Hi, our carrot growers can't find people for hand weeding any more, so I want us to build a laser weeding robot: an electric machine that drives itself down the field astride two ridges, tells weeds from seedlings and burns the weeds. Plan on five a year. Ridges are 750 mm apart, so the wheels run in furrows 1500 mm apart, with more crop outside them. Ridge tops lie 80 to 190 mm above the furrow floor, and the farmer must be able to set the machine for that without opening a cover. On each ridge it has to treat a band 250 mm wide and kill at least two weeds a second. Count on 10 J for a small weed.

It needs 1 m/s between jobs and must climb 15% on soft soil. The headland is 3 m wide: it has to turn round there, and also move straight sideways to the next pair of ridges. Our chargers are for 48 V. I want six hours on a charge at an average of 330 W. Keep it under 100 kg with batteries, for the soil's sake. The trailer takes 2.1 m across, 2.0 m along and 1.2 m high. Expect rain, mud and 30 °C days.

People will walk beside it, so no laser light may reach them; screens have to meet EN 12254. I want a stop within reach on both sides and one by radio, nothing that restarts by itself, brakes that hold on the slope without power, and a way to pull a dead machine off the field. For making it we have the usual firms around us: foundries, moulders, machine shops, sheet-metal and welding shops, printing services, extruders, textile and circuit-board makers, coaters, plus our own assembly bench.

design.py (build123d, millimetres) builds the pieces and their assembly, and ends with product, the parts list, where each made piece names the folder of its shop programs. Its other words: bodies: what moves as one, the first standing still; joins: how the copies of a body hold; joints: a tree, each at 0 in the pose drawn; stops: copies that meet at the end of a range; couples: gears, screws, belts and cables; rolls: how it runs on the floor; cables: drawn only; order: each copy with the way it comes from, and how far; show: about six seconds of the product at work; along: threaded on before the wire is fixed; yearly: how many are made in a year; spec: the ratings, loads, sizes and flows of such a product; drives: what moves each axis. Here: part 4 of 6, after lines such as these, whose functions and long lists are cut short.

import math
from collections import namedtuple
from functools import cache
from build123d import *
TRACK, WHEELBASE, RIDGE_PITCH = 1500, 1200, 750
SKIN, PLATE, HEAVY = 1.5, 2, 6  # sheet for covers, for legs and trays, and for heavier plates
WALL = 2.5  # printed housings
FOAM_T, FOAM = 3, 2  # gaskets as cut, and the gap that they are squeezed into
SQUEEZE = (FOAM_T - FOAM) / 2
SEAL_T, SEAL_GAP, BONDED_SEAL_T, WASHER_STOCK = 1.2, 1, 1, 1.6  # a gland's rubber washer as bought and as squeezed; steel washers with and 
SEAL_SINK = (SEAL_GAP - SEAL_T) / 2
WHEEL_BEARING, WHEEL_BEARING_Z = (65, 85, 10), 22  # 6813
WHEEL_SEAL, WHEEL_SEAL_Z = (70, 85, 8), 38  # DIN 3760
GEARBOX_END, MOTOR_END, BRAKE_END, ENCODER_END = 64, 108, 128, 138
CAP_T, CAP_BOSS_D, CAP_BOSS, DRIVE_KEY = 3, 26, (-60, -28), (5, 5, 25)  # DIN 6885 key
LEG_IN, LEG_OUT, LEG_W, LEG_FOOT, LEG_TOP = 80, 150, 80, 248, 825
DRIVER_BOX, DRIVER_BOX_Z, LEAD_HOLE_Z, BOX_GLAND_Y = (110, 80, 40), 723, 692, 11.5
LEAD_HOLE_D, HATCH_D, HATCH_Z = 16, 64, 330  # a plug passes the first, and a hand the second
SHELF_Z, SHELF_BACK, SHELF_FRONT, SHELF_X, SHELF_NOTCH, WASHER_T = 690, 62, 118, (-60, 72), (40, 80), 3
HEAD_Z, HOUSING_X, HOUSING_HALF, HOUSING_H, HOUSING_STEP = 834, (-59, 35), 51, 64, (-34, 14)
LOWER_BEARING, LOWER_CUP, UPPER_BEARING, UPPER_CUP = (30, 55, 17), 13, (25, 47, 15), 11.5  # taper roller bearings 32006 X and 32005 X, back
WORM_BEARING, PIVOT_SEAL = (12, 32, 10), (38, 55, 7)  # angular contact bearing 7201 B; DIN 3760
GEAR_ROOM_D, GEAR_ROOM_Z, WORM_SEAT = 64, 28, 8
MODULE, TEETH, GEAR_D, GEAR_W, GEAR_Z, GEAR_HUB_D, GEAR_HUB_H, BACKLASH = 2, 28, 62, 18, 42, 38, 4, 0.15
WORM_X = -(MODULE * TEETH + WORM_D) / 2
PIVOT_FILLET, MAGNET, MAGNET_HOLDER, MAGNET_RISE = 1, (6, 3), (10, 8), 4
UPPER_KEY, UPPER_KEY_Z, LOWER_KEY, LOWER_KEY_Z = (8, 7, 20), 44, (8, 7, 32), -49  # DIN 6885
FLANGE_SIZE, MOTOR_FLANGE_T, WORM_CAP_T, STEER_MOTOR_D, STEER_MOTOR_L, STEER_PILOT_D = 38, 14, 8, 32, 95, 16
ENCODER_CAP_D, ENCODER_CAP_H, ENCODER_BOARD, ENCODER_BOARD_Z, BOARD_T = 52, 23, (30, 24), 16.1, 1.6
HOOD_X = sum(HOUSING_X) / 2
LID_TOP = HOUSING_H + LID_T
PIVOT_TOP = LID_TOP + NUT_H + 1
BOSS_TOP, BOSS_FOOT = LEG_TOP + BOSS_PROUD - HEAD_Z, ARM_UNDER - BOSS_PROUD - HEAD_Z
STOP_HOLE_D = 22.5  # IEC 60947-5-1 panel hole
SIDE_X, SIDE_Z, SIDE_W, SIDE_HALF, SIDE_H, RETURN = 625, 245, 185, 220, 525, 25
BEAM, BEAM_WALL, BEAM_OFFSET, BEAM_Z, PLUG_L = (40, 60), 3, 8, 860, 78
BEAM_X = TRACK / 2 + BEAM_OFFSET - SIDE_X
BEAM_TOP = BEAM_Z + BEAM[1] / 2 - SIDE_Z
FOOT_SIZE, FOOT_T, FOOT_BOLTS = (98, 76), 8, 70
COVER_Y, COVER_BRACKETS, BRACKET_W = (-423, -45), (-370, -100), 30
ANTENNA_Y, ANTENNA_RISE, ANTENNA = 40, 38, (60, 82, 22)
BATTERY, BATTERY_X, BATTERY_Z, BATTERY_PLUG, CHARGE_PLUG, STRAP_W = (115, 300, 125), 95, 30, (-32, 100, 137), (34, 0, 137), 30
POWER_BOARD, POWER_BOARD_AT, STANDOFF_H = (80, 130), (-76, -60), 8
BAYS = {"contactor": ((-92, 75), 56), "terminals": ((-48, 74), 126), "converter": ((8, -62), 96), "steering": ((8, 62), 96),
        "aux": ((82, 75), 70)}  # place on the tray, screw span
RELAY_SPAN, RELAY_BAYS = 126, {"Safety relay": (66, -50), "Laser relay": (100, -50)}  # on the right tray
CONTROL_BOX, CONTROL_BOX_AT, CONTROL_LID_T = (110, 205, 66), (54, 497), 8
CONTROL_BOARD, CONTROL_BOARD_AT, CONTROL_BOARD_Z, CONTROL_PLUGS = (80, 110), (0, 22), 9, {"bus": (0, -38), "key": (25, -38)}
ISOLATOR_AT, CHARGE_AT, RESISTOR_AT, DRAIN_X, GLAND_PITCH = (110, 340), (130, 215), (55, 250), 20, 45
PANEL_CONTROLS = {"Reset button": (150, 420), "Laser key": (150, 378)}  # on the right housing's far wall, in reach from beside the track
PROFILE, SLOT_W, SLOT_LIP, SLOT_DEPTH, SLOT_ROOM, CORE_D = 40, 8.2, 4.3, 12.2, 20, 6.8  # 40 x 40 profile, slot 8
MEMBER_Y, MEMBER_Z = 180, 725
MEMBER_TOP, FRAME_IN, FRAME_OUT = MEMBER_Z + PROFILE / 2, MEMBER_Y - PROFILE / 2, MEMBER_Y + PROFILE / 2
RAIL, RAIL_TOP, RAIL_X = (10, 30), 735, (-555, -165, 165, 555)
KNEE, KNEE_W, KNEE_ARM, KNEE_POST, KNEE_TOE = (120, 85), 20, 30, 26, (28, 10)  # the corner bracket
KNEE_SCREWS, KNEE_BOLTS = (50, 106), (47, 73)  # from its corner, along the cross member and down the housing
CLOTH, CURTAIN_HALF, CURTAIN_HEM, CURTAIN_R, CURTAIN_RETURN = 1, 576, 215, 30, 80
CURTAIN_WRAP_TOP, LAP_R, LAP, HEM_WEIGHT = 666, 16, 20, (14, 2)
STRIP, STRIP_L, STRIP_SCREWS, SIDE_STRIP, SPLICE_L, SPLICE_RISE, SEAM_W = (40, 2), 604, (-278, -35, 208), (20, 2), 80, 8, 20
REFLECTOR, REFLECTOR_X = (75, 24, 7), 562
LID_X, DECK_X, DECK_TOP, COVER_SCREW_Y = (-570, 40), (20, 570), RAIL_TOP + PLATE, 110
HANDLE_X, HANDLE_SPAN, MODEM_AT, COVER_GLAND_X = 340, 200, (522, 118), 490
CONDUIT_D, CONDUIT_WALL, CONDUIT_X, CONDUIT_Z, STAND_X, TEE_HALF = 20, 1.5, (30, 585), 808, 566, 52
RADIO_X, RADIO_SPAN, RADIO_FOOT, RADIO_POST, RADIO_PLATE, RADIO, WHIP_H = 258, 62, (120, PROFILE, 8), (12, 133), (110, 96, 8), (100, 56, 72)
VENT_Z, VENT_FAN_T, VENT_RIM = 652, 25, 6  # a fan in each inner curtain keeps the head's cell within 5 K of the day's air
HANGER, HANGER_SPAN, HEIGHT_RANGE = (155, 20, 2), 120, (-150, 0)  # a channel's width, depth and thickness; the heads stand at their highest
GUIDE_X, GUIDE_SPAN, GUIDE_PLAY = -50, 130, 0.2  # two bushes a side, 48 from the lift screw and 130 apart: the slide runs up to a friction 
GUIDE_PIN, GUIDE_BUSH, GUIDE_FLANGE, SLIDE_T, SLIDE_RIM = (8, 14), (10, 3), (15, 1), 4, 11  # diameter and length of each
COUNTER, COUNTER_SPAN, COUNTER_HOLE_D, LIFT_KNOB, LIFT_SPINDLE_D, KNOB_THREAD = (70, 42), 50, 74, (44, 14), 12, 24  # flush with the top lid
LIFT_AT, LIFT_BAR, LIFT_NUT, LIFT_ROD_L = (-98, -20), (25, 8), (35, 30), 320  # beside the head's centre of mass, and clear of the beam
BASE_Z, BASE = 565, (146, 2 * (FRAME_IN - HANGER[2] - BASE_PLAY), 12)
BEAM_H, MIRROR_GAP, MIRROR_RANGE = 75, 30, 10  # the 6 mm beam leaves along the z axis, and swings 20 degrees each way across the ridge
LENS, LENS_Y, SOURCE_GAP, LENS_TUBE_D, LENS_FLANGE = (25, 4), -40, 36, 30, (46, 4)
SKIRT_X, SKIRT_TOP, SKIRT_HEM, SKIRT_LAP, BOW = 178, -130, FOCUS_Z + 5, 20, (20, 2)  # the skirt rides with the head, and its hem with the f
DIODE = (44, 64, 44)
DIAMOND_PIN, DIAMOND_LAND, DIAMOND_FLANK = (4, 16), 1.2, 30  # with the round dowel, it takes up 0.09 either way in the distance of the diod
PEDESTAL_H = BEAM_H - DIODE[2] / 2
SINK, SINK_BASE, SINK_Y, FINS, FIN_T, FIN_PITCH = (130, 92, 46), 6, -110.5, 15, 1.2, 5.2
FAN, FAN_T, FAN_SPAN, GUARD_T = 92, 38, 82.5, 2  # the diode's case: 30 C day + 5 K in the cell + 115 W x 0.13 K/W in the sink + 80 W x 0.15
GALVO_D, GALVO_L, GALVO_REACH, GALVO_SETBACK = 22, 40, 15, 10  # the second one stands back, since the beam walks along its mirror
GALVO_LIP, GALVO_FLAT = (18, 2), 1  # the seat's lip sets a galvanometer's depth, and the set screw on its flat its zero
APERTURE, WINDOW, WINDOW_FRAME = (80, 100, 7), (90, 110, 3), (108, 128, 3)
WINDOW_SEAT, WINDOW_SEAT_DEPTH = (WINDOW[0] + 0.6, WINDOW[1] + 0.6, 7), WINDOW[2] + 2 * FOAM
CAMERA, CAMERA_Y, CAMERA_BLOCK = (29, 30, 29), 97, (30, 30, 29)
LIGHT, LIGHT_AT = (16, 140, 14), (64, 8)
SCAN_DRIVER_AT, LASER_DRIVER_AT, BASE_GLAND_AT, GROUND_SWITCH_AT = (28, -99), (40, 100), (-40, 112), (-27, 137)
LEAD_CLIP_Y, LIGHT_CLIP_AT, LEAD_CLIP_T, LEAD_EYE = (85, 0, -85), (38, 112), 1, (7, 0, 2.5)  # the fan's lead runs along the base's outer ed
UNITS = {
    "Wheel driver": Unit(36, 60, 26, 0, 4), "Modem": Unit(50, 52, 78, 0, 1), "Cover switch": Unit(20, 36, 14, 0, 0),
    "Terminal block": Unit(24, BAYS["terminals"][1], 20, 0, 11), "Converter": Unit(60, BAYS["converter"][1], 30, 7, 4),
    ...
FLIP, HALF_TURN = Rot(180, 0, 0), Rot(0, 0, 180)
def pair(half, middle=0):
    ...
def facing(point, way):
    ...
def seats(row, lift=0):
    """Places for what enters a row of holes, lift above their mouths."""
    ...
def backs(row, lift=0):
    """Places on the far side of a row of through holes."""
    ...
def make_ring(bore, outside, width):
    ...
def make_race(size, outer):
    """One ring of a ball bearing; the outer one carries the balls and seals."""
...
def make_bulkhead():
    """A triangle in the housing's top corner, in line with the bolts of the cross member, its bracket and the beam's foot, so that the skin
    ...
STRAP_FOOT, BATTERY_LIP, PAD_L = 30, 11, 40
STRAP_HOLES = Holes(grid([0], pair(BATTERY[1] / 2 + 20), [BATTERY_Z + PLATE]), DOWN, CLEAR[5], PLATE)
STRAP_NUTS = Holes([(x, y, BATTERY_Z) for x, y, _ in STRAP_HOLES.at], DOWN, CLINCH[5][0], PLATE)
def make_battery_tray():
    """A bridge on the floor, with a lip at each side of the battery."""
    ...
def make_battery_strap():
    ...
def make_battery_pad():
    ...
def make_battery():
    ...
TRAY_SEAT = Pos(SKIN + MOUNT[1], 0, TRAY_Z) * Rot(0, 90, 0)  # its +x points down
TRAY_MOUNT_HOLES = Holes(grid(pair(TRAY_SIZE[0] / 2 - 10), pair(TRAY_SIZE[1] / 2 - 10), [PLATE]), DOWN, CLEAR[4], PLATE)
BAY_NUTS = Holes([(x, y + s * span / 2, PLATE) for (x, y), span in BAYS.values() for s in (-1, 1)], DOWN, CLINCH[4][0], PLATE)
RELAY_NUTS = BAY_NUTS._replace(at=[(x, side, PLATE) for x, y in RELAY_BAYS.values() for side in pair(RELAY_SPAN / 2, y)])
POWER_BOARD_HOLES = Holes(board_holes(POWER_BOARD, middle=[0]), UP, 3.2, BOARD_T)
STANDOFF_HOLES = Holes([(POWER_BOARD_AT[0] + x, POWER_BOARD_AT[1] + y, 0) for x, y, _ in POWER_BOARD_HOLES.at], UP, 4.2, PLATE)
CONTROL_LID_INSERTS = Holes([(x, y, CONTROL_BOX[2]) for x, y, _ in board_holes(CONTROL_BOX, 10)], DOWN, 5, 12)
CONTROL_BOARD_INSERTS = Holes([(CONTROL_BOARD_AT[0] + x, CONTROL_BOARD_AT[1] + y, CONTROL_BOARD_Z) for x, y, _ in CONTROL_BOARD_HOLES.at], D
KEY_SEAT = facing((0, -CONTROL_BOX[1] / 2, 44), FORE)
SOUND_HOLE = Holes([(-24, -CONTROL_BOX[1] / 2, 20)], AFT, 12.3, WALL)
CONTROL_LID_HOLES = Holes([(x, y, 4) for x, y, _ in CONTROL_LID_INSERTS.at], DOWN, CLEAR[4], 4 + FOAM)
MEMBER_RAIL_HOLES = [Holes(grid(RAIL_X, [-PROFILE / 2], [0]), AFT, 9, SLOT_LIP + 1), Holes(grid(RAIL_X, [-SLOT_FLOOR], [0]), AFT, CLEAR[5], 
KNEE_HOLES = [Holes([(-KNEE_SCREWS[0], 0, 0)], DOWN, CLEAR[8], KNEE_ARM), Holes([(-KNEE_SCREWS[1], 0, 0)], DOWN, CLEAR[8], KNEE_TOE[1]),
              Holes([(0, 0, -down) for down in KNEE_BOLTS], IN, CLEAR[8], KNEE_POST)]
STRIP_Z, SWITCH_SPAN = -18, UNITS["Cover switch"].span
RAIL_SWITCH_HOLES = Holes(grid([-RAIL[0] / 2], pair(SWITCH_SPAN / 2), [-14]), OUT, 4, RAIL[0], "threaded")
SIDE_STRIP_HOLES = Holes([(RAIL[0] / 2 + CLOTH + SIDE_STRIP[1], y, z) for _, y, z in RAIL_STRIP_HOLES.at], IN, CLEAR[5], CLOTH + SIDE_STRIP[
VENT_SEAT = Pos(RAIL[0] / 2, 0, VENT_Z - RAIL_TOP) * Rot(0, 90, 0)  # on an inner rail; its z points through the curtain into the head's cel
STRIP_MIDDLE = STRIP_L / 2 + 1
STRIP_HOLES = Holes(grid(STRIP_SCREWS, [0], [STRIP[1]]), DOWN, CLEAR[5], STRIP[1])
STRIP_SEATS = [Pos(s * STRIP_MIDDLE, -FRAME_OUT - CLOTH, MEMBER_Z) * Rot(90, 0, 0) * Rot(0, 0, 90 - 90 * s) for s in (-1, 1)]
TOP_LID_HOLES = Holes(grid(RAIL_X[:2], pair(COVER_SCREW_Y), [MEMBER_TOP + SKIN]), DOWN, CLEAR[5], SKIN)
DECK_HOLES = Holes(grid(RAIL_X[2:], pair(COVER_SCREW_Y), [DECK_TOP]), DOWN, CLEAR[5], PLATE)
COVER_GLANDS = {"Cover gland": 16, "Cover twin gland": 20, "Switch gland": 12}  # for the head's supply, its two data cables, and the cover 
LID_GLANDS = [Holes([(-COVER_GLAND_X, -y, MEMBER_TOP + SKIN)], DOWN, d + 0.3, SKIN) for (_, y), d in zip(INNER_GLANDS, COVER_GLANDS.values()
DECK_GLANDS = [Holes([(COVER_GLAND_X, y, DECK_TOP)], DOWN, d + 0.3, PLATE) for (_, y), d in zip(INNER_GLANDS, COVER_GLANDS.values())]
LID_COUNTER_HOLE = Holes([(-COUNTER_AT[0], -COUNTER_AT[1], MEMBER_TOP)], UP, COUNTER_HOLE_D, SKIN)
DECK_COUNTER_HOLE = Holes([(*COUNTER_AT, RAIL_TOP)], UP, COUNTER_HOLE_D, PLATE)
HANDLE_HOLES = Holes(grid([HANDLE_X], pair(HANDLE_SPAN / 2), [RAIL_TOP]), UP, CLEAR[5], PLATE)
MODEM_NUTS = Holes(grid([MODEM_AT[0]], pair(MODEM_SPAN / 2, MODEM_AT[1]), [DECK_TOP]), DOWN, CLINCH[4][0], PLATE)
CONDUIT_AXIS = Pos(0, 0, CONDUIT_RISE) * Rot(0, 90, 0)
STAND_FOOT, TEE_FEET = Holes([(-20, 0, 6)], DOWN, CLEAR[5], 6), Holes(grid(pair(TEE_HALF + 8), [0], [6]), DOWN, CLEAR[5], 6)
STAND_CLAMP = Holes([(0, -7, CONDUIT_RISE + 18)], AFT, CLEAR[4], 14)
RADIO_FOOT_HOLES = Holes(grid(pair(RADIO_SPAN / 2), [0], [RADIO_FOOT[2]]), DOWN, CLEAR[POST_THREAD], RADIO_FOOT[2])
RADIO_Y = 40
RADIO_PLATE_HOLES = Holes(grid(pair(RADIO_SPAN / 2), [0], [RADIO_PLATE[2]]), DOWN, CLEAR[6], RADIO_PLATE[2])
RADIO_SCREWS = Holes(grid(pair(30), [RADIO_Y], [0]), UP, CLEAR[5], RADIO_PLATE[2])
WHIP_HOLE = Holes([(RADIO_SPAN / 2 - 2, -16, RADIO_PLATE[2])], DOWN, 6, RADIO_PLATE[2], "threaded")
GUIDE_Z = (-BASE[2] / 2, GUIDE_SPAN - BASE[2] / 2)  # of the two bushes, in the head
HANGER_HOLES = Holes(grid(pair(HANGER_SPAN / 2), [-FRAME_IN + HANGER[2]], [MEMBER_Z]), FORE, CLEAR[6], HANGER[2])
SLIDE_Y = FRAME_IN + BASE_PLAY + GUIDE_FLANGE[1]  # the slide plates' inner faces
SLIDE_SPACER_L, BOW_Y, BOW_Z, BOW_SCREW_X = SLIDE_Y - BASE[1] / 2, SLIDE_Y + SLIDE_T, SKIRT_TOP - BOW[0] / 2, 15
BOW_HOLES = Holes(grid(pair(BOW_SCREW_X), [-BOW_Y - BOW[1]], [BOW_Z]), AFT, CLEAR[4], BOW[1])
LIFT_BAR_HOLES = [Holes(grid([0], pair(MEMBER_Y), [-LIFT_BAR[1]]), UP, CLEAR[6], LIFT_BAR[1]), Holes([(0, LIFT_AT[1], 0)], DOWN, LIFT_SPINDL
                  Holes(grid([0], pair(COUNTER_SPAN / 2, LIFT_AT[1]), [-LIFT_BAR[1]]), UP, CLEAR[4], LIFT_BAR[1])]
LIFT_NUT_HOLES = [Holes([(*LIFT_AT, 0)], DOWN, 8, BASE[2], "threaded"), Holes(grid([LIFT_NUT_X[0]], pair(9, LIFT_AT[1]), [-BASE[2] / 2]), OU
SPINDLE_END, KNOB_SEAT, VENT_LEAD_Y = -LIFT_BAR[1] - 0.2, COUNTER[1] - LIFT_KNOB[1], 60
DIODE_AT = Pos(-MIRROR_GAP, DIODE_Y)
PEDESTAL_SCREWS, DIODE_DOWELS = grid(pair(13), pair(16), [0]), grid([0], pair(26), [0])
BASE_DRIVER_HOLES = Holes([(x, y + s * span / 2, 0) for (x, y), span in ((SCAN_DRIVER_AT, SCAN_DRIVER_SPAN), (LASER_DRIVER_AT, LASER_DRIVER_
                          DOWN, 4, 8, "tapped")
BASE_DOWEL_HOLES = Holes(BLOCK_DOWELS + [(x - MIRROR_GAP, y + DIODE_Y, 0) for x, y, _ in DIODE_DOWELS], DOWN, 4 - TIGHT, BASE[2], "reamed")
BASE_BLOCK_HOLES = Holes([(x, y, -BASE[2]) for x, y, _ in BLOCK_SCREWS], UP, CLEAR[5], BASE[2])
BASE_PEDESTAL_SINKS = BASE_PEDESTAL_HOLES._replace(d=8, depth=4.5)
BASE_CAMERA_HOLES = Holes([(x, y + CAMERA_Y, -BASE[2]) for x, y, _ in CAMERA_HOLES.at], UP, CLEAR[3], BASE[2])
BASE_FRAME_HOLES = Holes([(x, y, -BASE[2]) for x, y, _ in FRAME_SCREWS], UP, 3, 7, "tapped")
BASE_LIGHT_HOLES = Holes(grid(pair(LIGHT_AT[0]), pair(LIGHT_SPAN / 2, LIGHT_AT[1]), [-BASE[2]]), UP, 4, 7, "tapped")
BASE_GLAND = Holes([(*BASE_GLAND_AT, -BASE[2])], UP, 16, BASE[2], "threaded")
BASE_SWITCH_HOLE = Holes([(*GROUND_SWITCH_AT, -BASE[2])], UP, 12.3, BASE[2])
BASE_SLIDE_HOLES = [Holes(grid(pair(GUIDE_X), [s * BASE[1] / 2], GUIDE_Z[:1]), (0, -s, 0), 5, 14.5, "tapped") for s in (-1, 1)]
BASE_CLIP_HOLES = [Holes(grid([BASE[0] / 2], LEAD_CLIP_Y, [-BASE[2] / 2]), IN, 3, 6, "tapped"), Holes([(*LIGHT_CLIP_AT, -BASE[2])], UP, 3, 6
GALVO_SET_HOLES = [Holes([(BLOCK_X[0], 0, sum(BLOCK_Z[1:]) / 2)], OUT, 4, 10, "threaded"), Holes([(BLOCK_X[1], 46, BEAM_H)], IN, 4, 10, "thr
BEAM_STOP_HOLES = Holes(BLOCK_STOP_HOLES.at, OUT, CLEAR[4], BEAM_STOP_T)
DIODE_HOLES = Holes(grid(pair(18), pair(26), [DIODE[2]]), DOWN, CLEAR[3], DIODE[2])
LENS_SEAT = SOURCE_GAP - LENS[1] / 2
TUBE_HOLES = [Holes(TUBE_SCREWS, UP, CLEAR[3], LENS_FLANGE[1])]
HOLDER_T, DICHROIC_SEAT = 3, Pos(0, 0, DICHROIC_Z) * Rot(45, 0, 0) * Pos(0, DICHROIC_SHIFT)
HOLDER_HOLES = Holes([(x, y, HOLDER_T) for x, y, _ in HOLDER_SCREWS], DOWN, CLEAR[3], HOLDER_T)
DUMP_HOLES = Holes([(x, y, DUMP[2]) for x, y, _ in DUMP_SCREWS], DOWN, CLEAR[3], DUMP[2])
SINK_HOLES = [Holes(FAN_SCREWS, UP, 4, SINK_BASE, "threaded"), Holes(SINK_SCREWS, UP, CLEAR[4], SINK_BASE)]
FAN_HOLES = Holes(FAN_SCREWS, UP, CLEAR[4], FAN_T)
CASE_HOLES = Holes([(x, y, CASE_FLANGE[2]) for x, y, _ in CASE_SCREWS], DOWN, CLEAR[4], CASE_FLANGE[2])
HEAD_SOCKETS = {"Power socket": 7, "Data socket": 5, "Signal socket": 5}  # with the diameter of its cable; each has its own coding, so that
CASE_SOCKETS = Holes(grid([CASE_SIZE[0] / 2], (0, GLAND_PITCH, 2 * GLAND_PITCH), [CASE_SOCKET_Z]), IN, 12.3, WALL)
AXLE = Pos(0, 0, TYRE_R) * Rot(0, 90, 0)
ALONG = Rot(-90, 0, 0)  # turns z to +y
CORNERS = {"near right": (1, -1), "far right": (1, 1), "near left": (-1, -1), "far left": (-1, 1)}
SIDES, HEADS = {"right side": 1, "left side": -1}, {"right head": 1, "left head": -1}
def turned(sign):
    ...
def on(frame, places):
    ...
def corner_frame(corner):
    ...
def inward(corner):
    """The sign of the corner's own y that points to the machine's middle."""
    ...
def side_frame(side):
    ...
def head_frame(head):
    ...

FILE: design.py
def corner_layout(corner):
    leg, way = corner_frame(corner), inward(corner)
    axle, head = leg * AXLE, leg * Pos(0, 0, HEAD_Z)
    box = leg * Pos(LEG_OUT, 0, DRIVER_BOX_Z) * Rot(0, 90, 0)
    driver = box * Pos(DRIVER_BOX_Z - WHEEL_DRIVER_Z, 0) * HALF_TURN
    worm = head * Pos(WORM_X, 0, GEAR_Z) * Rot(-90 * way, 0, 0)
    flange, cap = worm * Pos(0, 0, HOUSING_HALF), worm * FLIP * Pos(0, 0, HOUSING_HALF)
    plug = head * Pos(BEAM_OFFSET, way * HOUSING_HALF, PLUG_Z) * Rot(-90 * way, 0, 0)
    beam = head * Pos(BEAM_OFFSET, way * BEAM_MOUNT_Y, PLUG_Z)
    clip = head * Pos(HOUSING_END_HOLES[-way][2].at[0]) * Rot(90 * way, 0, 0)
    eye = head * Pos(HOUSING_END_HOLES[-way][1].at[0]) * Rot(90 * way, 0, 0) * Rot(0, 0, 90)
    encoder, hood = head * Pos(0, 0, LID_TOP) * turned(way), head * Pos(HOOD_X, 0) * turned(way)
    wheel_bearings = [axle * Pos(0, 0, z) for z in (-BEARING_END, WHEEL_BEARING_Z)]
    worm_bearings = [end * Pos(0, 0, -WORM_SEAT) for end in (cap, flange)]
    layout = {
        **dict.fromkeys(["Tyre", "Rim", "Hub", "Hub cap", "Hub spacer", "Spindle", "Gearbox case", "Gearbox output", "Wheel stator", "Wheel rotor", "Brake",
                         "Wheel encoder"], [axle]),
        "Spoke": on(axle, spoke_places()),
        "Hub cap screw": on(axle, seats(HUB_CAP_HOLES[0])),
        "Wheel bearing inner": wheel_bearings, "Wheel bearing outer": wheel_bearings,
        "Wheel seal": [axle * Pos(0, 0, WHEEL_SEAL_Z + WHEEL_SEAL[2]) * FLIP],
        "Circlip": [axle * Pos(0, 0, -BEARING_END) * FLIP],
        "Sun gear": [axle * Pos(0, 0, GEARBOX_END - 17)],
        "Brake disc": [axle * Pos(0, 0, MOTOR_END + 0.2)],
        "Drive key": [axle * DRIVE_KEY_AT],
        "Axle seal": on(axle, seats(OUTPUT_HOLE, -FOAM - SQUEEZE)),
        "Axle washer": on(axle, seats(OUTPUT_HOLE)), "Axle screw": on(axle, seats(OUTPUT_HOLE, PLATE)),
        "Gearbox screw": on(axle, seats(SPINDLE_HOLES[0])),
        "Spindle screw": on(axle, backs(SPINDLE_HOLES[1])), "Spindle nut": on(leg, backs(SPINDLE_NUTS)),
        **dict.fromkeys(["Leg back", "Leg belly", "Axle plate", "Stop pad"], [leg]),
        "Leg cheek": [leg * Pos(0, y) for y in pair((LEG_W + PLATE) / 2)],
        "Leg nut": on(leg, backs(BOX_NUTS) + backs(WHEEL_DRIVER_NUTS)),
        "Leg stop nut": on(leg, backs(STOP_PAD_HOLE)), "Leg stop screw": on(leg, seats(LEG_STOP_HOLE)),
        "Leg grommet": on(leg, backs(LEAD_HOLES._replace(depth=0))), "Hatch plug": on(leg, seats(HATCH, -PLATE)),
        "Cable mount": [leg * Pos(CABLE_MOUNT_AT[0], -way * (LEG_W / 2 + PLATE), CABLE_MOUNT_AT[1]) * Rot(90 * way, 0, 0)],
        "Driver gasket": [box * Pos(0, 0, -SQUEEZE)], "Driver box": [box * Pos(0, 0, FOAM)],
        "Driver box seal": [box * Pos(x, y, z + FOAM) for x, y, z in BOX_SCREWS],
        "Driver box screw": [box * Pos(x, y, z + FOAM + BONDED_SEAL_T) for x, y, z in BOX_SCREWS],
        "Driver gland seal": on(box * Pos(0, 0, FOAM), seats(DRIVER_BOX_GLANDS, SEAL_SINK)),
        "Driver box gland": on(box * Pos(0, 0, FOAM), seats(DRIVER_BOX_GLANDS, SEAL_GAP)), "Driver box gland nut": on(box * Pos(0, 0, FOAM), backs(DRIVER_BOX_GLANDS)),
        "Wheel driver": [driver], "Wheel driver screw": on(driver, seats(ear_holes(WHEEL_DRIVER_SPAN))),
        **dict.fromkeys(["Leg boss", "Steering housing", "Housing lid", "Pivot", "Pivot seal", "Lower spacer", "Upper spacer", "Worm wheel"], [head]),
        **dict.fromkeys(["Lower bearing inner", "Lower bearing outer"], [head * Pos(0, 0, PIVOT_SEAL[2])]),
        **dict.fromkeys(["Upper bearing inner", "Upper bearing outer"], [head * Pos(0, 0, LID_TOP) * FLIP]),
        "Leg key": [head * PIVOT_KEYS[0][1]], "Worm wheel key": [head * PIVOT_KEYS[1][1]],
        "Upper lock nut": [head * Pos(0, 0, LID_TOP)], "Lower lock nut": [head * Pos(0, 0, BOSS_FOOT - WASHER_T) * FLIP],
        "Magnet holder": [head * Pos(0, 0, PIVOT_TOP - HOLDER_POCKET.depth)], "Encoder magnet": [head * Pos(0, 0, PIVOT_TOP + MAGNET_RISE - MAGNET_POCKET.depth)],
        "Housing lid screw": on(head, seats(LID_HOLES[0])), "Housing stop screw": on(head, seats(HOUSING_STOP_HOLES)),
        "Worm": [worm], "Worm bearing inner": worm_bearings, "Worm bearing outer": worm_bearings,
        "Worm cap": [cap], "Worm cap screw": on(cap, backs(WORM_CAP_HOLES[0])), "Worm plug": on(cap, seats(HAND_HOLE)),
        "Motor flange": [flange], "Motor flange screw": on(flange, backs(MOTOR_FLANGE_HOLES[0])),
        "Steering motor screw": on(flange, seats(MOTOR_SCREW_SINKS, -MOTOR_SCREW_SINKS.depth)),
        **dict.fromkeys(["Steering motor", "Steering motor shaft"], [flange * Pos(0, 0, MOTOR_FLANGE_T)]),
        "Beam plug": [plug], "Beam plug screw": on(plug, seats(PLUG_HOLES[0])), "Plug dowel": [plug * Pos(x, y, -DOWEL[1] / 2) for x, y, _ in PLUG_DOWELS],
        "Beam cable mount": [beam * Pos(-BEAM[0] / 2, 0, -10) * Rot(0, -90, 0) * Rot(0, 0, 90), beam * Pos(-4, 0, BEAM[1] / 2) * Rot(0, 0, 90)],
        "Housing cable mount": [head * Pos(HOUSING_MOUNT_AT[0], -way * HOUSING_MOUNT_AT[1], HOUSING_STEP[1]) * FLIP * Rot(0, 0, 90)],
        "Beam screw": on(plug, seats(PLUG_HOLES[1], (BEAM[0] - PLUG[0]) / 2)), "Beam pin": on(plug, seats(PLUG_HOLES[3], (BEAM[0] - PLUG[0]) / 2)),
        "Tow eye": [eye], "Encoder bush": on(encoder, seats(ENCODER_LEAD_HOLE)),
        "Encoder cap": [encoder], "Encoder board": [encoder * Pos(0, 0, ENCODER_BOARD_Z) * FLIP],
        "Encoder board screw": on(encoder, seats(ENCODER_SCREWS, BOARD_T)), "Encoder cap screw": on(head, seats(LID_HOLES[1], 3)),
        "Cable clip": [clip], "Cable clip screw": [clip * Pos(0, 0, 2)],
        "Hood screw": on(hood, seats(HOOD_HOLES[0]) + seats(HOOD_HOLES[1])),
    }
    if corner in ("near right", "far left"):
        layout |= {"Stop hood": [hood], "Stop button": [hood * STOP_SEAT], "Stop button nut": [hood * STOP_SEAT * Pos(0, 0, -SKIN) * FLIP]}
    else:
        layout["Hood"] = [hood]
    if corner == "near left":
        layout |= {"Camera shelf": [leg], "Row camera": [leg * Pos(ROW_CAMERA_AT)], "Row camera screw": on(leg, seats(SHELF_HOLES))}
    else:
        layout["Boss washer"] = [head * Pos(0, 0, BOSS_FOOT) * FLIP]
    return layout


def side_layout(side):
    frame, sx = side_frame(side), SIDES[side]
    tray, top, battery = frame * TRAY_SEAT, frame * TOP_SEAT, frame * Pos(BATTERY_X, 0)
    feet = [frame * Pos(BEAM_X, y, SIDE_H) for y in pair(MEMBER_Y)]
    brackets = [frame * Pos(BEAM_X, sx * y, BEAM_TOP) for y in COVER_BRACKETS]
    antenna = frame * Pos(BEAM_X, sx * ANTENNA_Y, BEAM_TOP)
    bay = {name: tray * Pos(*place, PLATE) for name, (place, _) in BAYS.items()}
    nuts = BAY_NUTS._replace(at=BAY_NUTS.at + RELAY_NUTS.at) if sx > 0 else BAY_NUTS
    board = tray * Pos(*POWER_BOARD_AT, PLATE + STANDOFF_H)
    isolator, charge, bulkheads = frame * end_seat(ISOLATOR_AT, sx), frame * end_seat(CHARGE_AT, sx), [frame * Pos(0, y) for y in pair(MEMBER_Y)]
    studs, resistor = resistor_studs(sx), frame * Pos(RESISTOR_AT[0], sx * (SIDE_HALF - SKIN), RESISTOR_AT[1]) * Rot(90 * sx, 0, 0) * HALF_TURN
    layout = {
        "Right shell" if sx > 0 else "Left shell": [frame],
        **dict.fromkeys(["Housing floor", "Side gasket", "Side lid"], [frame]), "Housing top": [top],
        "Shell nut": on(frame, backs(SHELL_NUTS)), "End nut": on(frame, backs(END_NUT)) + on(top, backs(END_NUT)),
        "Side lid spacer": on(frame, seats(LID_SCREW_HOLES, -SKIN - FOAM)), "Side lid seal": on(frame, seats(LID_SCREW_HOLES)),
        "Side lid screw": on(frame, seats(LID_SCREW_HOLES, BONDED_SEAL_T)),
        "Bulkhead": bulkheads, "Bulkhead O-ring": [b * p for b in bulkheads for row in O_RING_SEATS for p in seats(row, -row.depth / 2)],
        "Member screw seal": on(frame, backs(MEMBER_HOLES)), "Member screw": on(frame, backs(MEMBER_HOLES, BONDED_SEAL_T)),
        "Bracket bolt": on(frame, seats(KNEE_BOLT_HOLES, KNEE_POST)),
        "Beam": [frame * Pos(BEAM_X, 0, BEAM_Z - SIDE_Z)], "Beam foot": feet, "Beam post": [foot * Pos(0, 0, FOOT_T) for foot in feet],
        "Foot bolt": [foot * p for foot in feet for p in backs(FOOT_HOLES)],
        "Cover bracket": brackets, "Cover nut": [b * backs(COVER_NUT)[0] for b in brackets], "Cover screw": [b * seats(COVER_NUT, SKIN)[0] for b in brackets],
        "Beam cover": [Pos(sx * (TRACK / 2 + HOOD_X), 0, HEAD_Z)],
        "Antenna bracket": [antenna], "Antenna": [antenna * Pos(COVER_X, 0, ANTENNA_RISE)],
        "Antenna nut": on(antenna, backs(ANTENNA_NUTS)), "Antenna screw": on(antenna, seats(ANTENNA_NUTS, EAR_T)),
        "Housing gland seal": on(top, seats(TOP_GLANDS, SEAL_SINK)), "Housing gland": on(top, seats(TOP_GLANDS, SEAL_GAP)),
        "Housing gland nut": on(top, backs(TOP_GLANDS)),
        "Twin gland seal": on(top, seats(TWIN_GLANDS, SEAL_SINK)), "Twin gland": on(top, seats(TWIN_GLANDS, SEAL_GAP)), "Twin gland nut": on(top, backs(TWIN_GLANDS)),
        "Drain": on(frame, seats(DRAIN)), "Drain nut": on(frame, backs(DRAIN)),
        "Isolator": [isolator], "Isolator nut": [isolator * Pos(0, 0, -SKIN) * FLIP],
        "Charge socket": [charge], "Charge socket nut": [charge * Pos(0, 0, -SKIN) * FLIP],
        "Resistor stud": on(frame, backs(studs._replace(depth=0))), "Brake resistor": [resistor], "Resistor nut": on(frame, backs(studs, EAR_T)),
        "Battery tray": [battery], "Battery strap": [battery], "Battery": [battery * Pos(0, 0, BATTERY_Z)],
        "Battery pad": [battery * Pos(0, y, BATTERY_Z + BATTERY[2] - SQUEEZE) for y in pair((BATTERY[1] - PAD_L) / 2 - 5)],
        "Strap nut": on(battery, backs(STRAP_NUTS)), "Strap screw": on(battery, seats(STRAP_HOLES)),
        "Rubber mount": on(frame, backs(MOUNT_HOLES)), "Mount screw": on(frame, seats(MOUNT_HOLES)),
        "Electronics tray" if sx > 0 else "Notched tray": [tray], "Tray screw": on(tray, seats(TRAY_MOUNT_HOLES)),
        "Tray nut": on(tray, backs(nuts)), "Unit screw": on(tray, seats(nuts, EAR_T)),
        "Standoff": on(tray, backs(STANDOFF_HOLES._replace(depth=0))),
        "Power board": [board], "Power board screw": on(board, backs(POWER_BOARD_HOLES)),
        "Contactor": [bay["contactor"]], "Terminal block": [bay["terminals"]], "Converter": [bay["converter"]], "Steering driver": [bay["steering"]],
        "Network switch" if sx > 0 else "Satellite receiver": [bay["aux"]],
    }
    if sx > 0:
        box = frame * CONTROL_SEAT
        lid = box * Pos(0, 0, CONTROL_BOX[2] + FOAM)
        layout |= {
            **{name: [tray * Pos(*place, PLATE)] for name, place in RELAY_BAYS.items()},
            **{name: [frame * end_seat(at, sx)] for name, at in PANEL_CONTROLS.items()},
            **{f"{name} nut": [frame * end_seat(at, sx) * Pos(0, 0, -SKIN) * FLIP] for name, at in PANEL_CONTROLS.items()},
            "Control box": [box], "Control seal": [box * Pos(0, 0, -SQUEEZE)], "Control box screw": on(box, seats(CONTROL_SCREWS)),
            "Control box nut": on(frame, backs(CONTROL_NUTS)),
            "Control grommet": on(frame, backs(CONTROL_LEAD_HOLE._replace(depth=0))),
            "Board insert": on(box, seats(CONTROL_BOARD_INSERTS)), "Lid insert": on(box, seats(CONTROL_LID_INSERTS)),
            "Control board": [box * Pos(*CONTROL_BOARD_AT, CONTROL_BOARD_Z)], "Control board screw": on(box, seats(CONTROL_BOARD_INSERTS, BOARD_T)),
            "Key switch": [box * KEY_SEAT], "Key switch nut": [box * KEY_SEAT * Pos(0, 0, -WALL) * FLIP],
            "Sound vent": on(box, seats(SOUND_HOLE)), "Sound vent nut": on(box, backs(SOUND_HOLE)),
            "Control gasket": [box * Pos(0, 0, CONTROL_BOX[2] - SQUEEZE)], "Control lid": [lid], "Control lid screw": on(lid, seats(CONTROL_LID_HOLES)),
        }
    else:
        layout |= {"Computer sink": [frame * COOLER_SEAT], "Computer sink screw": on(frame, seats(COOLER_HOLES)),
                   "Computer": [frame * COMPUTER_SEAT], "Computer screw": on(frame, seats(COMPUTER_HOLES, EAR_T))}
    return layout

def frame_layout():
    ends = [turned(s) for s in (1, -1)]
    rails = [Pos(x, 0, RAIL_TOP) * turned(math.copysign(1, x)) for x in RAIL_X]
    members = [end * Pos(0, -MEMBER_Y, MEMBER_Z) for end in ends]
    strips = [end * seat for end in ends for seat in STRIP_SEATS]
    brackets = [Pos(s * SIDE_X, y, MEMBER_Z - PROFILE / 2) * turned(s) for s in (1, -1) for y in pair(MEMBER_Y)]
    hangers = [Pos(s * RIDGE_PITCH / 2, 0) * end for s in (1, -1) for end in ends]
    bars = [head_frame(h) * Pos(LIFT_AT[0], 0, MEMBER_Z - PROFILE / 2 - BASE_Z) for h in HEADS]
    counters, outer, inner = [bar * Pos(0, LIFT_AT[1]) for bar in bars], rails[::3], rails[1:3]
    vents, vent_fan = [rail * VENT_SEAT for rail in inner], Pos(0, 0, CLOTH + SIDE_STRIP[1])
    switches = [rail * Pos(-RAIL[0] / 2, 0, RAIL_SWITCH_HOLES.at[0][2]) * Rot(0, -90, 0) for rail in (rails[-1], rails[0])]
    stands = [Pos(s * STAND_X, MEMBER_Y, MEMBER_TOP) * turned(s) for s in (1, -1)]
    tee, radio = Pos(0, MEMBER_Y, MEMBER_TOP), Pos(RADIO_X, -MEMBER_Y, MEMBER_TOP)
    posts, plate = [radio * Pos(x, 0) for x in pair(RADIO_SPAN / 2)], radio * Pos(0, 0, RADIO_FOOT[2] + WASHER_STOCK + RADIO_POST[1])
    conduit_feet = [stand * Pos(STAND_FOOT.at[0][0], 0) for stand in stands] + [tee * Pos(x, y) for x, y, _ in TEE_FEET.at]
    modem, hem = Pos(*MODEM_AT, DECK_TOP) * HALF_TURN, CURTAIN_HEM + 2 + HEM_WEIGHT[0] / 2
    return {
        "Cross member": members, "Rail": rails, "Rail screw": [m * p for m in members for p in seats(MEMBER_RAIL_HOLES[1])],
        "Corner bracket": brackets,
        "Bracket screw": [b * backs(KNEE_HOLES[0])[0] for b in brackets], "Bracket toe screw": [b * backs(KNEE_HOLES[1])[0] for b in brackets],
        "Bracket slot nut": [b * Pos(-x, 0) * FLIP for b in brackets for x in KNEE_SCREWS],
        "End curtain": ends, "Seam tape": ends, "Hem weight": [end * Pos(0, -FRAME_OUT, hem) for end in ends], "End strip": strips,
        "Side hem weight": [rail * Pos(RAIL[0] / 2 + CLOTH, 0, hem - RAIL_TOP) * Rot(0, 0, -90) for rail in rails],
        "Splice plate": [end * Pos(0, -FRAME_OUT - CLOTH - STRIP[1], MEMBER_Z) * Rot(90, 0, 0) for end in ends],
        "End strip screw": [s * p * Pos(0, 0, STRIP[1] * (k == 0)) for s in strips for k, p in enumerate(seats(STRIP_HOLES))],
        "Strip slot nut": [s * Pos(x, 0, -CLOTH) for s in strips for x in STRIP_SCREWS],
        "Reflector": [s * Pos(REFLECTOR_X - STRIP_MIDDLE, 0, STRIP[1]) for s in strips],
        "Side curtain": outer, "Side strip": outer, "Side strip screw": [r * p for r in rails for p in seats(SIDE_STRIP_HOLES)],
        "Inner curtain": inner, "Vent plate": inner, "Vent fan": [vent * vent_fan for vent in vents], "Vent guard": [vent * FLIP for vent in vents],
        "Vent screw": [vent * p for vent in vents for p in seats(FAN_HOLES, GUARD_T)],
        "Vent nut": [vent * vent_fan * p for vent in vents for p in backs(FAN_HOLES._replace(depth=VENT_FAN_T))],
        "Vent cable mount": [bar * Pos(0, VENT_LEAD_Y) for bar in bars],
        "Cover switch": switches, "Cover switch screw": [s * p for s in switches for p in seats(ear_holes(SWITCH_SPAN))],
        "Hanger": hangers, "Hanger screw": [h * p for h in hangers for p in seats(HANGER_HOLES)],
        "Hanger slot nut": [h * Pos(x, -FRAME_IN, MEMBER_Z) * ALONG for h in hangers for x in pair(HANGER_SPAN / 2)],
        "Lift bar": bars, "Lift bar screw": [b * p for b in bars for p in seats(LIFT_BAR_HOLES[0])],
        "Lift bar slot nut": [b * Pos(0, y) * FLIP for b in bars for y in pair(MEMBER_Y)],
        "Lift counter": counters, "Lift knob": counters, "Counter screw": [b * p for b in bars for p in seats(LIFT_BAR_HOLES[2])],
        "Lift screw": [c * Pos(0, 0, SPINDLE_END + KNOB_THREAD) for c in counters], "Lift washer": [c * Pos(0, 0, SPINDLE_END) * FLIP for c in counters],
        "Lift lock nut": [c * Pos(0, 0, SPINDLE_END - WASHER_STOCK) * FLIP for c in counters],
        "Lid grommet": backs(LID_COUNTER_HOLE._replace(depth=0)), "Deck grommet": backs(DECK_COUNTER_HOLE._replace(depth=0)),
        "Top lid": [Pos()], "Top lid screw": seats(TOP_LID_HOLES), "Lid bar": rails[:2],
        "Cover tag": [Pos(s * (RAIL_X[-1] - RAIL[0] / 2 - UNITS["Cover switch"].height / 2 - 1), 0, z) * FLIP for s, z in ((1, RAIL_TOP), (-1, MEMBER_TOP))],
        "Deck": [Pos()], "Deck screw": seats(DECK_HOLES),
        **{name: seats(deck) + seats(lid) for name, deck, lid in zip(COVER_GLANDS, DECK_GLANDS, LID_GLANDS)},
        **{f"{name} nut": backs(deck) + backs(lid) for name, deck, lid in zip(COVER_GLANDS, DECK_GLANDS, LID_GLANDS)},
        "Handle": [Pos(HANDLE_X, 0, DECK_TOP)], "Handle screw": seats(HANDLE_HOLES),
        "Modem": [modem], "Modem nut": backs(MODEM_NUTS), "Modem screw": seats(MODEM_NUTS, EAR_T),
        "Conduit tee": [tee], "Conduit stand": stands, "Conduit": [tee * end * CONDUIT_AXIS * Pos(0, 0, CONDUIT_X[0]) for end in ends],
        "Conduit bush": [tee * end * CONDUIT_AXIS * Pos(0, 0, CONDUIT_X[1]) for end in ends],
        "Conduit foot screw": [foot * Pos(0, 0, STAND_FOOT.depth) for foot in conduit_feet], "Conduit slot nut": conduit_feet,
        "Stand screw": [s * seats(STAND_CLAMP)[0] for s in stands], "Stand nut": [s * backs(STAND_CLAMP)[0] for s in stands],
        "Radio foot": [radio], "Radio washer": on(radio, seats(RADIO_FOOT_HOLES)), "Radio post": on(radio, seats(RADIO_FOOT_HOLES, WASHER_STOCK)), "Radio slot nut": posts,
        "Radio plate": [plate], "Radio plate screw": on(plate, seats(RADIO_PLATE_HOLES)),
        "Radio": [plate * Pos(0, RADIO_Y, RADIO_PLATE[2])], "Radio screw": on(plate, seats(RADIO_SCREWS)), "Whip antenna": on(plate, seats(WHIP_HOLE)),
        "Warning lamp": [plate * Pos(0, RADIO_Y, RADIO_PLATE[2] + RADIO[2] / 2)],
    }


GALVO_AT = [Pos(-MIRROR_GAP, 0, BEAM_H) * Rot(0, 0, -45), Pos(0, GALVO_SETBACK, BEAM_H) * ALONG * Rot(0, 0, 135)]


def head_layout(head):
    base = head_frame(head)
    diode, sink = base * DIODE_AT * Pos(0, 0, PEDESTAL_H), base * Pos(0, SINK_Y, -BASE[2]) * FLIP
    tube, galvos = diode * Pos(0, DIODE[1] / 2, DIODE[2] / 2) * ALONG, on(base, GALVO_AT)
    seat, fan = base * Pos(0, 0, WINDOW_SEAT_DEPTH - BASE[2]) * FLIP, sink * Pos(0, 0, SINK[2])
    camera, halves = base * Pos(0, CAMERA_Y, CAMERA_BLOCK[2]) * HALF_TURN, [base * turned(s) for s in (1, -1)]
    rear_pin, front_pin = (diode * Pos(x, y, -DIAMOND_PIN[1] / 2) for x, y, _ in DIODE_DOWELS)
    guide = lambda s, z: base * facing((GUIDE_X, s * SLIDE_Y, z), (0, -s, 0))  # on a slide plate's inner face
    clips = [*(base * Pos(p) * Rot(0, 90, 0) for p in BASE_CLIP_HOLES[0].at), base * Pos(BASE_CLIP_HOLES[1].at[0]) * FLIP * Rot(0, 0, -90)]
    return {
        **dict.fromkeys(["Optical base", "Scanner block", "Mirror holder", "Beam dump", "Beam stop", "Lift nut", "Head case"], [base]),
        "Block screw": on(base, seats(BASE_BLOCK_HOLES)), "Block dowel": [base * Pos(x, y, -8) for x, y, _ in BASE_DOWEL_HOLES.at],
        "Galvo": galvos, "Galvo rotor": galvos, "First mirror": galvos[:1], "Second mirror": galvos[1:],
        "Galvo set screw": [base * seats(row, -GALVO_FLAT)[0] for row in GALVO_SET_HOLES],
        "Beam stop screw": on(base, backs(BEAM_STOP_HOLES)),
        "Window gasket": [seat * Pos(0, 0, z - SQUEEZE) for z in (0, FOAM + WINDOW[2])], "Window": [seat * Pos(0, 0, FOAM)],
        "Window frame": [seat * Pos(0, 0, WINDOW_SEAT_DEPTH)], "Window screw": on(base, seats(BASE_FRAME_HOLES, WINDOW_FRAME[2])),
        "Mirror holder screw": on(base, seats(HOLDER_HOLES)), "Dichroic mirror": [base * DICHROIC_SEAT], "Beam dump screw": on(base, seats(DUMP_HOLES)),
        "Pedestal": [base * DIODE_AT], "Pedestal screw": on(base, seats(BASE_PEDESTAL_SINKS, -BASE_PEDESTAL_SINKS.depth)),
        "Diode dowel": [front_pin], "Diamond pin": [rear_pin], "Laser diode": [diode], "Diode screw": on(diode, seats(DIODE_HOLES)),
        "Lens tube": [tube], "Lens tube screw": on(tube, backs(TUBE_HOLES[0])), "Lens": [tube * Pos(0, 0, LENS_SEAT)],
        "Lens ring": [tube * Pos(0, 0, LENS_SEAT + LENS[1])],
        "Heat sink": [sink], "Heat sink screw": on(sink, backs(SINK_HOLES[1])),
        "Fan": [fan], "Fan guard": [fan * Pos(0, 0, FAN_T)], "Fan screw": on(fan, backs(FAN_HOLES, GUARD_T)),
        "Lead clip": clips, "Lead clip screw": [clip * Pos(0, 0, LEAD_CLIP_T) for clip in clips],
        "Camera block": [base * Pos(0, CAMERA_Y)], "Weed camera": [camera], "Camera filter": [camera * FILTER_SEAT],
        "Weed camera screw": on(base, seats(BASE_CAMERA_HOLES)),
        "Scanner driver": [base * Pos(SCAN_DRIVER_AT)], "Laser driver": [base * Pos(LASER_DRIVER_AT)], "Head driver screw": on(base, seats(BASE_DRIVER_HOLES, EAR_T)),
        "Light bar": [base * Pos(x, LIGHT_AT[1], -BASE[2]) * FLIP for x in pair(LIGHT_AT[0])], "Light bar screw": on(base, seats(BASE_LIGHT_HOLES, EAR_T)),
        "Base gland seal": on(base, seats(BASE_GLAND, SEAL_SINK)), "Base gland": on(base, seats(BASE_GLAND, SEAL_GAP)),
        "Case gasket": [base * Pos(0, 0, -SQUEEZE)], "Case screw": on(base, seats(CASE_HOLES)),
        **{name: [base * place] for name, place in zip(HEAD_SOCKETS, seats(CASE_SOCKETS))}, "Head socket nut": on(base, backs(CASE_SOCKETS)),
        "Ground switch seal": on(base, seats(BASE_SWITCH_HOLE, SEAL_SINK)), "Ground switch": on(base, seats(BASE_SWITCH_HOLE, SEAL_GAP)),
        "Ground switch nut": on(base, backs(BASE_SWITCH_HOLE)),
        "Lift nut screw": on(base, seats(LIFT_NUT_HOLES[1])),
        "Slide plate": [base * Pos(0, y) * Rot(90, 0, 0) for y in (-SLIDE_Y, BOW_Y)],
        "Slide spacer": [base * p for row in BASE_SLIDE_HOLES for p in seats(row)],
        "Slide screw": [base * p for row in BASE_SLIDE_HOLES for p in seats(row, SLIDE_SPACER_L + SLIDE_T)],
        "Guide pin": [guide(s, GUIDE_Z[1]) * Pos(0, 0, GUIDE_BUSH[1] + 1) * FLIP for s in (-1, 1)], "Guide bush": [guide(s, z) for s in (-1, 1) for z in GUIDE_Z],
        "Skirt bow": halves, "Head skirt": halves, "Bow screw": [half * p for half in halves for p in seats(BOW_HOLES)],
        "Skirt weight": [half * Pos(0, -BOW_Y - BOW[1] - CLOTH - HEM_WEIGHT[1], SKIRT_HEM + 2 + HEM_WEIGHT[0] / 2) for half in halves],
    }


LAYOUT = {**{c: corner_layout(c) for c in CORNERS}, **{s: side_layout(s) for s in SIDES}, "frame": frame_layout(), **{h: head_layout(h) for h in HEADS}}


def places(name):
    return [place for layout in LAYOUT.values() for place in layout.get(name, [])]


def copies(station, *names):
    """The names of the copies that stand at a station."""
    earlier = list(LAYOUT.values())[: list(LAYOUT).index(station)]
    return [f"{name}-{sum(len(layout.get(name, [])) for layout in earlier) + k + 1}" for name in names for k in range(len(LAYOUT[station].get(name, [])))]


STANDARD = {  # screws go in with medium thread locker, which also seals those that pass a sealed wall; it is not drawn
    "ISO4762 M3x6": ["Power board screw", "Control board screw"],
    "ISO4762 M3x8": ["Encoder cap screw", "Row camera screw", "Mirror holder screw", "Beam dump screw"],
    "ISO4762 M3x10": ["Steering motor screw", "Lens tube screw"],
    "ISO4762 M3x45": ["Weed camera screw"],
    "ISO4762 M3x50": ["Diode screw"],
    "ISO4762 M4x8": ["Wheel driver screw", "Unit screw", "Antenna screw", "Modem screw", "Light bar screw", "Computer sink screw"],
    "ISO4762 M4x10": ["Hub cap screw", "Cover switch screw", "Head driver screw", "Control box screw", "Computer screw", "Beam stop screw"],
    "ISO4762 M4x12": ["Case screw", "Control lid screw", "Heat sink screw"],
    "ISO4762 M4x16": ["Worm cap screw", "Driver box screw", "Pedestal screw", "Counter screw"],
    "ISO4762 M4x20": ["Stand screw"],
    "ISO4762 M4x25": ["Motor flange screw"],
    "ISO4762 M4x40": ["Vent screw"],
    "ISO4762 M4x85": ["Fan screw"],
    "ISO4762 M5x8": ["Strap screw"],
    "ISO4762 M5x12": ["Axle screw"],
    "ISO4762 M5x16": ["Gearbox screw", "Conduit foot screw", "Radio screw"],
    "ISO4762 M5x20": ["Housing lid screw", "Block screw", "Slide screw"],
    "ISO4762 M5x40": ["Rail screw"],
    "ISO4762 M5x45": ["Lift nut screw"],
    "ISO4762 M6x8": ["Housing stop screw"],
    "ISO4762 M6x12": ["Hanger screw", "Leg stop screw"],
    "ISO4762 M6x16": ["Lift bar screw"],
    "ISO4762 M6x20": ["Spindle screw", "Radio plate screw"],
    "ISO4762 M8x20": ["Bracket toe screw"],
    "ISO4762 M8x25": ["Foot bolt"],
    "ISO4762 M8x40": ["Bracket screw", "Bracket bolt"],
    "ISO4762 M8x45": ["Member screw"],
    "ISO4762 M8x90": ["Beam plug screw"],
    "ISO7380 M3x6": ["Lead clip screw"],
    "ISO7380 M3x8": ["Window screw"],
    "ISO7380 M4x6": ["Mount screw", "Tray screw", "Bow screw"],
    "ISO7380 M4x8": ["Hood screw"],
    "ISO7380 M5x10": ["Side lid screw", "Cover screw", "Deck screw", "Handle screw"],
    "ISO7380 M5x12": ["End strip screw", "Side strip screw"],
    "ISO7380 M5x20": ["Top lid screw"],
    "ISO7380 M8x12": ["Cable clip screw"],
    "ISO7380 M8x16": ["Beam screw"],
    "ISO4026 M4x8": ["Galvo set screw"],
    "TAPPING 2.2x6.5": ["Encoder board screw"],
    "ISO10511 M4": ["Stand nut", "Resistor nut", "Vent nut"],
    "ISO10511 M8": ["Lift lock nut"],
    f"ROD M8x{LIFT_ROD_L}": ["Lift screw"],
    "ISO4035 M12x1.5": ["Driver box gland nut", "Head socket nut", "Switch gland nut", "Drain nut", "Sound vent nut"],
    "ISO4035 M16x1.5": ["Housing gland nut", "Cover gland nut"],
    "ISO7089 M8": ["Radio washer", "Lift washer"],
    "CLINCH M4": ["Leg nut", "Antenna nut", "Tray nut", "Control box nut", "Modem nut"],
    "CLINCH M5": ["Shell nut", "End nut", "Cover nut", "Strap nut"],
    "CLINCH M6": ["Spindle nut", "Leg stop nut"],
    "STUD M4x12": ["Resistor stud"],
    "ORING 9x2": ["Bulkhead O-ring"],
    "STANDOFF M3x10": ["Standoff"],
    "INSERT M3x4": ["Board insert"],
    "INSERT M4x6": ["Lid insert"],
    "ISO2338 4x16": ["Block dowel", "Diode dowel"],
    "ISO2338 {}x{}".format(*GUIDE_PIN): ["Guide pin"],
    "GLAND M12": ["Driver box gland", "Switch gland"],
    "GLAND M16": ["Housing gland", "Cover gland", "Base gland"],
}
CATALOGUE = {name: size for size, names in STANDARD.items() for name in names}


def standard(name):
    return make_standard(CATALOGUE[name])


if __name__ == "__main__":
    assembly = Compound(children=[
        *[place * make_tyre() for place in places("Tyre")],  # Tyre
        *[place * make_rim() for place in places("Rim")],  # Rim
        *[place * make_hub() for place in places("Hub")],  # Hub
        *[place * make_hub_cap() for place in places("Hub cap")],  # Hub cap
        *[place * make_hub_spacer() for place in places("Hub spacer")],  # Hub spacer
        *[place * make_spindle() for place in places("Spindle")],  # Spindle
        *[place * make_gearbox_case() for place in places("Gearbox case")],  # Gearbox case
        *[place * make_gearbox_output() for place in places("Gearbox output")],  # Gearbox output
        *[place * make_wheel_stator() for place in places("Wheel stator")],  # Wheel stator
        *[place * make_wheel_rotor() for place in places("Wheel rotor")],  # Wheel rotor
        *[place * make_brake() for place in places("Brake")],  # Brake
        *[place * make_wheel_encoder() for place in places("Wheel encoder")],  # Wheel encoder
        *[place * make_spoke() for place in places("Spoke")],  # Spoke
        *[place * standard("Hub cap screw") for place in places("Hub cap screw")],  # Hub cap screw
        *[place * make_race(WHEEL_BEARING, outer=False) for place in places("Wheel bearing inner")],  # Wheel bearing inner
        *[place * make_race(WHEEL_BEARING, outer=True) for place in places("Wheel bearing outer")],  # Wheel bearing outer
        *[place * make_lip_seal(*WHEEL_SEAL) for place in places("Wheel seal")],  # Wheel seal
        *[place * make_circlip() for place in places("Circlip")],  # Circlip
        *[place * make_sun_gear() for place in places("Sun gear")],  # Sun gear
        *[place * make_ring(ROTOR_SHAFT_D, 38, 4) for place in places("Brake disc")],  # Brake disc
        *[place * make_key(*DRIVE_KEY) for place in places("Drive key")],  # Drive key
        *[place * make_axle_seal() for place in places("Axle seal")],  # Axle seal
        *[place * make_axle_washer() for place in places("Axle washer")],  # Axle washer
        *[place * standard("Axle screw") for place in places("Axle screw")],  # Axle screw
        *[place * standard("Gearbox screw") for place in places("Gearbox screw")],  # Gearbox screw
        *[place * standard("Spindle screw") for place in places("Spindle screw")],  # Spindle screw
        *[place * standard("Spindle nut") for place in places("Spindle nut")],  # Spindle nut
        *[place * make_leg_back() for place in places("Leg back")],  # Leg back
        *[place * make_leg_belly() for place in places("Leg belly")],  # Leg belly
        *[place * make_axle_plate() for place in places("Axle plate")],  # Axle plate
        *[place * make_stop_pad() for place in places("Stop pad")],  # Stop pad
        *[place * make_leg_cheek() for place in places("Leg cheek")],  # Leg cheek
        *[place * standard("Leg nut") for place in places("Leg nut")],  # Leg nut
        *[place * standard("Leg stop nut") for place in places("Leg stop nut")],  # Leg stop nut
        *[place * standard("Leg stop screw") for place in places("Leg stop screw")],  # Leg stop screw
        *[place * make_grommet(LEAD_HOLES.d, PLATE) for place in places("Leg grommet")],  # Leg grommet
        *[place * make_grommet(HATCH_D, PLATE, blind=True) for place in places("Hatch plug")],  # Hatch plug
        *[place * make_cable_mount() for place in places("Cable mount")],  # Cable mount
        *[place * make_driver_gasket() for place in places("Driver gasket")],  # Driver gasket
        *[place * make_driver_box() for place in places("Driver box")],  # Driver box
        *[place * make_ring(4.5, 7, BONDED_SEAL_T) for place in places("Driver box seal")],  # Driver box seal
        *[place * standard("Driver box screw") for place in places("Driver box screw")],  # Driver box screw
        *[place * make_ring(12, 16, SEAL_T) for place in places("Driver gland seal")],  # Driver gland seal
        *[place * standard("Driver box gland") for place in places("Driver box gland")],  # Driver box gland
        *[place * standard("Driver box gland nut") for place in places("Driver box gland nut")],  # Driver box gland nut
        *[place * make_unit("Wheel driver") for place in places("Wheel driver")],  # Wheel driver
        *[place * standard("Wheel driver screw") for place in places("Wheel driver screw")],  # Wheel driver screw
        *[place * make_leg_boss() for place in places("Leg boss")],  # Leg boss
        *[place * make_steering_housing() for place in places("Steering housing")],  # Steering housing
        *[place * make_housing_lid() for place in places("Housing lid")],  # Housing lid
        *[place * make_pivot() for place in places("Pivot")],  # Pivot
        *[place * make_lip_seal(*PIVOT_SEAL) for place in places("Pivot seal")],  # Pivot seal
        *[place * make_lower_spacer() for place in places("Lower spacer")],  # Lower spacer
        *[place * make_upper_spacer() for place in places("Upper spacer")],  # Upper spacer
        *[place * make_worm_wheel() for place in places("Worm wheel")],  # Worm wheel
        *[place * make_taper_ring(LOWER_BEARING, LOWER_CUP, outer=False) for place in places("Lower bearing inner")],  # Lower bearing inner
        *[place * make_taper_ring(LOWER_BEARING, LOWER_CUP, outer=True) for place in places("Lower bearing outer")],  # Lower bearing outer
        *[place * make_taper_ring(UPPER_BEARING, UPPER_CUP, outer=False) for place in places("Upper bearing inner")],  # Upper bearing inner
        *[place * make_taper_ring(UPPER_BEARING, UPPER_CUP, outer=True) for place in places("Upper bearing outer")],  # Upper bearing outer
        *[place * make_key(*LOWER_KEY) for place in places("Leg key")],  # Leg key
        *[place * make_key(*UPPER_KEY) for place in places("Worm wheel key")],  # Worm wheel key
        *[place * make_lock_nut() for place in places("Upper lock nut")],  # Upper lock nut
        *[place * make_lock_nut() for place in places("Lower lock nut")],  # Lower lock nut
        *[place * make_magnet_holder() for place in places("Magnet holder")],  # Magnet holder
        *[place * make_encoder_magnet() for place in places("Encoder magnet")],  # Encoder magnet
        *[place * standard("Housing lid screw") for place in places("Housing lid screw")],  # Housing lid screw
        *[place * standard("Housing stop screw") for place in places("Housing stop screw")],  # Housing stop screw
        *[place * make_worm() for place in places("Worm")],  # Worm
        *[place * make_race(WORM_BEARING, outer=False) for place in places("Worm bearing inner")],  # Worm bearing inner
        *[place * make_race(WORM_BEARING, outer=True) for place in places("Worm bearing outer")],  # Worm bearing outer
        *[place * make_worm_cap() for place in places("Worm cap")],  # Worm cap
        *[place * standard("Worm cap screw") for place in places("Worm cap screw")],  # Worm cap screw
        *[place * make_worm_plug() for place in places("Worm plug")],  # Worm plug
        *[place * make_motor_flange() for place in places("Motor flange")],  # Motor flange
        *[place * standard("Motor flange screw") for place in places("Motor flange screw")],  # Motor flange screw
        *[place * standard("Steering motor screw") for place in places("Steering motor screw")],  # Steering motor screw
        *[place * make_steering_motor() for place in places("Steering motor")],  # Steering motor
        *[place * make_steering_shaft() for place in places("Steering motor shaft")],  # Steering motor shaft
        *[place * make_beam_plug() for place in places("Beam plug")],  # Beam plug
        *[place * standard("Beam plug screw") for place in places("Beam plug screw")],  # Beam plug screw
        *[place * make_dowel(*DOWEL) for place in places("Plug dowel")],  # Plug dowel
        *[place * make_cable_mount() for place in places("Beam cable mount")],  # Beam cable mount
        *[place * make_cable_mount() for place in places("Housing cable mount")],  # Housing cable mount
        *[place * standard("Beam screw") for place in places("Beam screw")],  # Beam screw
        *[place * make_spring_pin() for place in places("Beam pin")],  # Beam pin
        *[place * make_tow_eye() for place in places("Tow eye")],  # Tow eye

        *[place * make_encoder_bush() for place in places("Encoder bush")],  # Encoder bush
        *[place * make_encoder_cap() for place in places("Encoder cap")],  # Encoder cap
        *[place * make_encoder_board() for place in places("Encoder board")],  # Encoder board
        *[place * standard("Encoder board screw") for place in places("Encoder board screw")],  # Encoder board screw
        *[place * standard("Encoder cap screw") for place in places("Encoder cap screw")],  # Encoder cap screw
        *[place * make_cable_clip() for place in places("Cable clip")],  # Cable clip
        *[place * standard("Cable clip screw") for place in places("Cable clip screw")],  # Cable clip screw
        *[place * standard("Hood screw") for place in places("Hood screw")],  # Hood screw
        *[place * make_stop_hood() for place in places("Stop hood")],  # Stop hood
        *[place * make_panel_switch(STOP_HOLE_D, 38, 28, 0) for place in places("Stop button")],  # Stop button
        *[place * make_panel_nut(STOP_HOLE_D) for place in places("Stop button nut")],  # Stop button nut
        *[place * make_boss_washer() for place in places("Boss washer")],  # Boss washer
        *[place * make_hood() for place in places("Hood")],  # Hood
        *[place * make_camera_shelf() for place in places("Camera shelf")],  # Camera shelf
        *[place * make_camera() for place in places("Row camera")],  # Row camera
        *[place * standard("Row camera screw") for place in places("Row camera screw")],  # Row camera screw
        *[place * make_right_shell() for place in places("Right shell")],  # Right shell
        *[place * make_housing_floor() for place in places("Housing floor")],  # Housing floor
        *[place * make_side_gasket() for place in places("Side gasket")],  # Side gasket
        *[place * make_side_lid() for place in places("Side lid")],  # Side lid
        *[place * make_housing_top() for place in places("Housing top")],  # Housing top
        *[place * standard("Shell nut") for place in places("Shell nut")],  # Shell nut
        *[place * standard("End nut") for place in places("End nut")],  # End nut
        *[place * make_ring(5.3, LID_SPACER_D, FOAM) for place in places("Side lid spacer")],  # Side lid spacer
        *[place * make_ring(5.7, 10, BONDED_SEAL_T) for place in places("Side lid seal")],  # Side lid seal
        *[place * standard("Side lid screw") for place in places("Side lid screw")],  # Side lid screw
        *[place * make_bulkhead() for place in places("Bulkhead")],  # Bulkhead
        *[place * standard("Bulkhead O-ring") for place in places("Bulkhead O-ring")],  # Bulkhead O-ring
        *[place * make_ring(8.7, 14, BONDED_SEAL_T) for place in places("Member screw seal")],  # Member screw seal
        *[place * standard("Member screw") for place in places("Member screw")],  # Member screw
        *[place * standard("Bracket bolt") for place in places("Bracket bolt")],  # Bracket bolt
        *[place * make_beam() for place in places("Beam")],  # Beam
        *[place * make_beam_foot() for place in places("Beam foot")],  # Beam foot
        *[place * make_beam_post() for place in places("Beam post")],  # Beam post
        *[place * standard("Foot bolt") for place in places("Foot bolt")],  # Foot bolt
        *[place * make_cover_bracket() for place in places("Cover bracket")],  # Cover bracket
        *[place * standard("Cover nut") for place in places("Cover nut")],  # Cover nut
        *[place * standard("Cover screw") for place in places("Cover screw")],  # Cover screw
        *[place * make_beam_cover() for place in places("Beam cover")],  # Beam cover
        *[place * make_antenna_bracket() for place in places("Antenna bracket")],  # Antenna bracket
        *[place * make_antenna() for place in places("Antenna")],  # Antenna
        *[place * standard("Antenna nut") for place in places("Antenna nut")],  # Antenna nut
        *[place * standard("Antenna screw") for place in places("Antenna screw")],  # Antenna screw
        *[place * make_ring(16, 20, SEAL_T) for place in places("Housing gland seal")],  # Housing gland seal
        *[place * standard("Housing gland") for place in places("Housing gland")],  # Housing gland
        *[place * standard("Housing gland nut") for place in places("Housing gland nut")],  # Housing gland nut
        *[place * make_ring(20, 24, SEAL_T) for place in places("Twin gland seal")],  # Twin gland seal
        *[place * make_standard("GLAND M20") for place in places("Twin gland")],  # Twin gland
        *[place * make_gland_nut() for place in places("Twin gland nut")],  # Twin gland nut
        *[place * make_breather() for place in places("Drain")],  # Drain
        *[place * standard("Drain nut") for place in places("Drain nut")],  # Drain nut
        *[place * make_panel_switch(STOP_HOLE_D, 44, 26, 10) for place in places("Isolator")],  # Isolator
        *[place * make_panel_nut(STOP_HOLE_D) for place in places("Isolator nut")],  # Isolator nut
        *[place * make_charge_socket() for place in places("Charge socket")],  # Charge socket
        *[place * make_panel_nut(STOP_HOLE_D) for place in places("Charge socket nut")],  # Charge socket nut
        *[place * standard("Resistor stud") for place in places("Resistor stud")],  # Resistor stud
        *[place * make_unit("Brake resistor") for place in places("Brake resistor")],  # Brake resistor
        *[place * standard("Resistor nut") for place in places("Resistor nut")],  # Resistor nut
        *[place * make_battery_tray() for place in places("Battery tray")],  # Battery tray
        *[place * make_battery_strap() for place in places("Battery strap")],  # Battery strap
        *[place * make_battery() for place in places("Battery")],  # Battery
        *[place * make_battery_pad() for place in places("Battery pad")],  # Battery pad
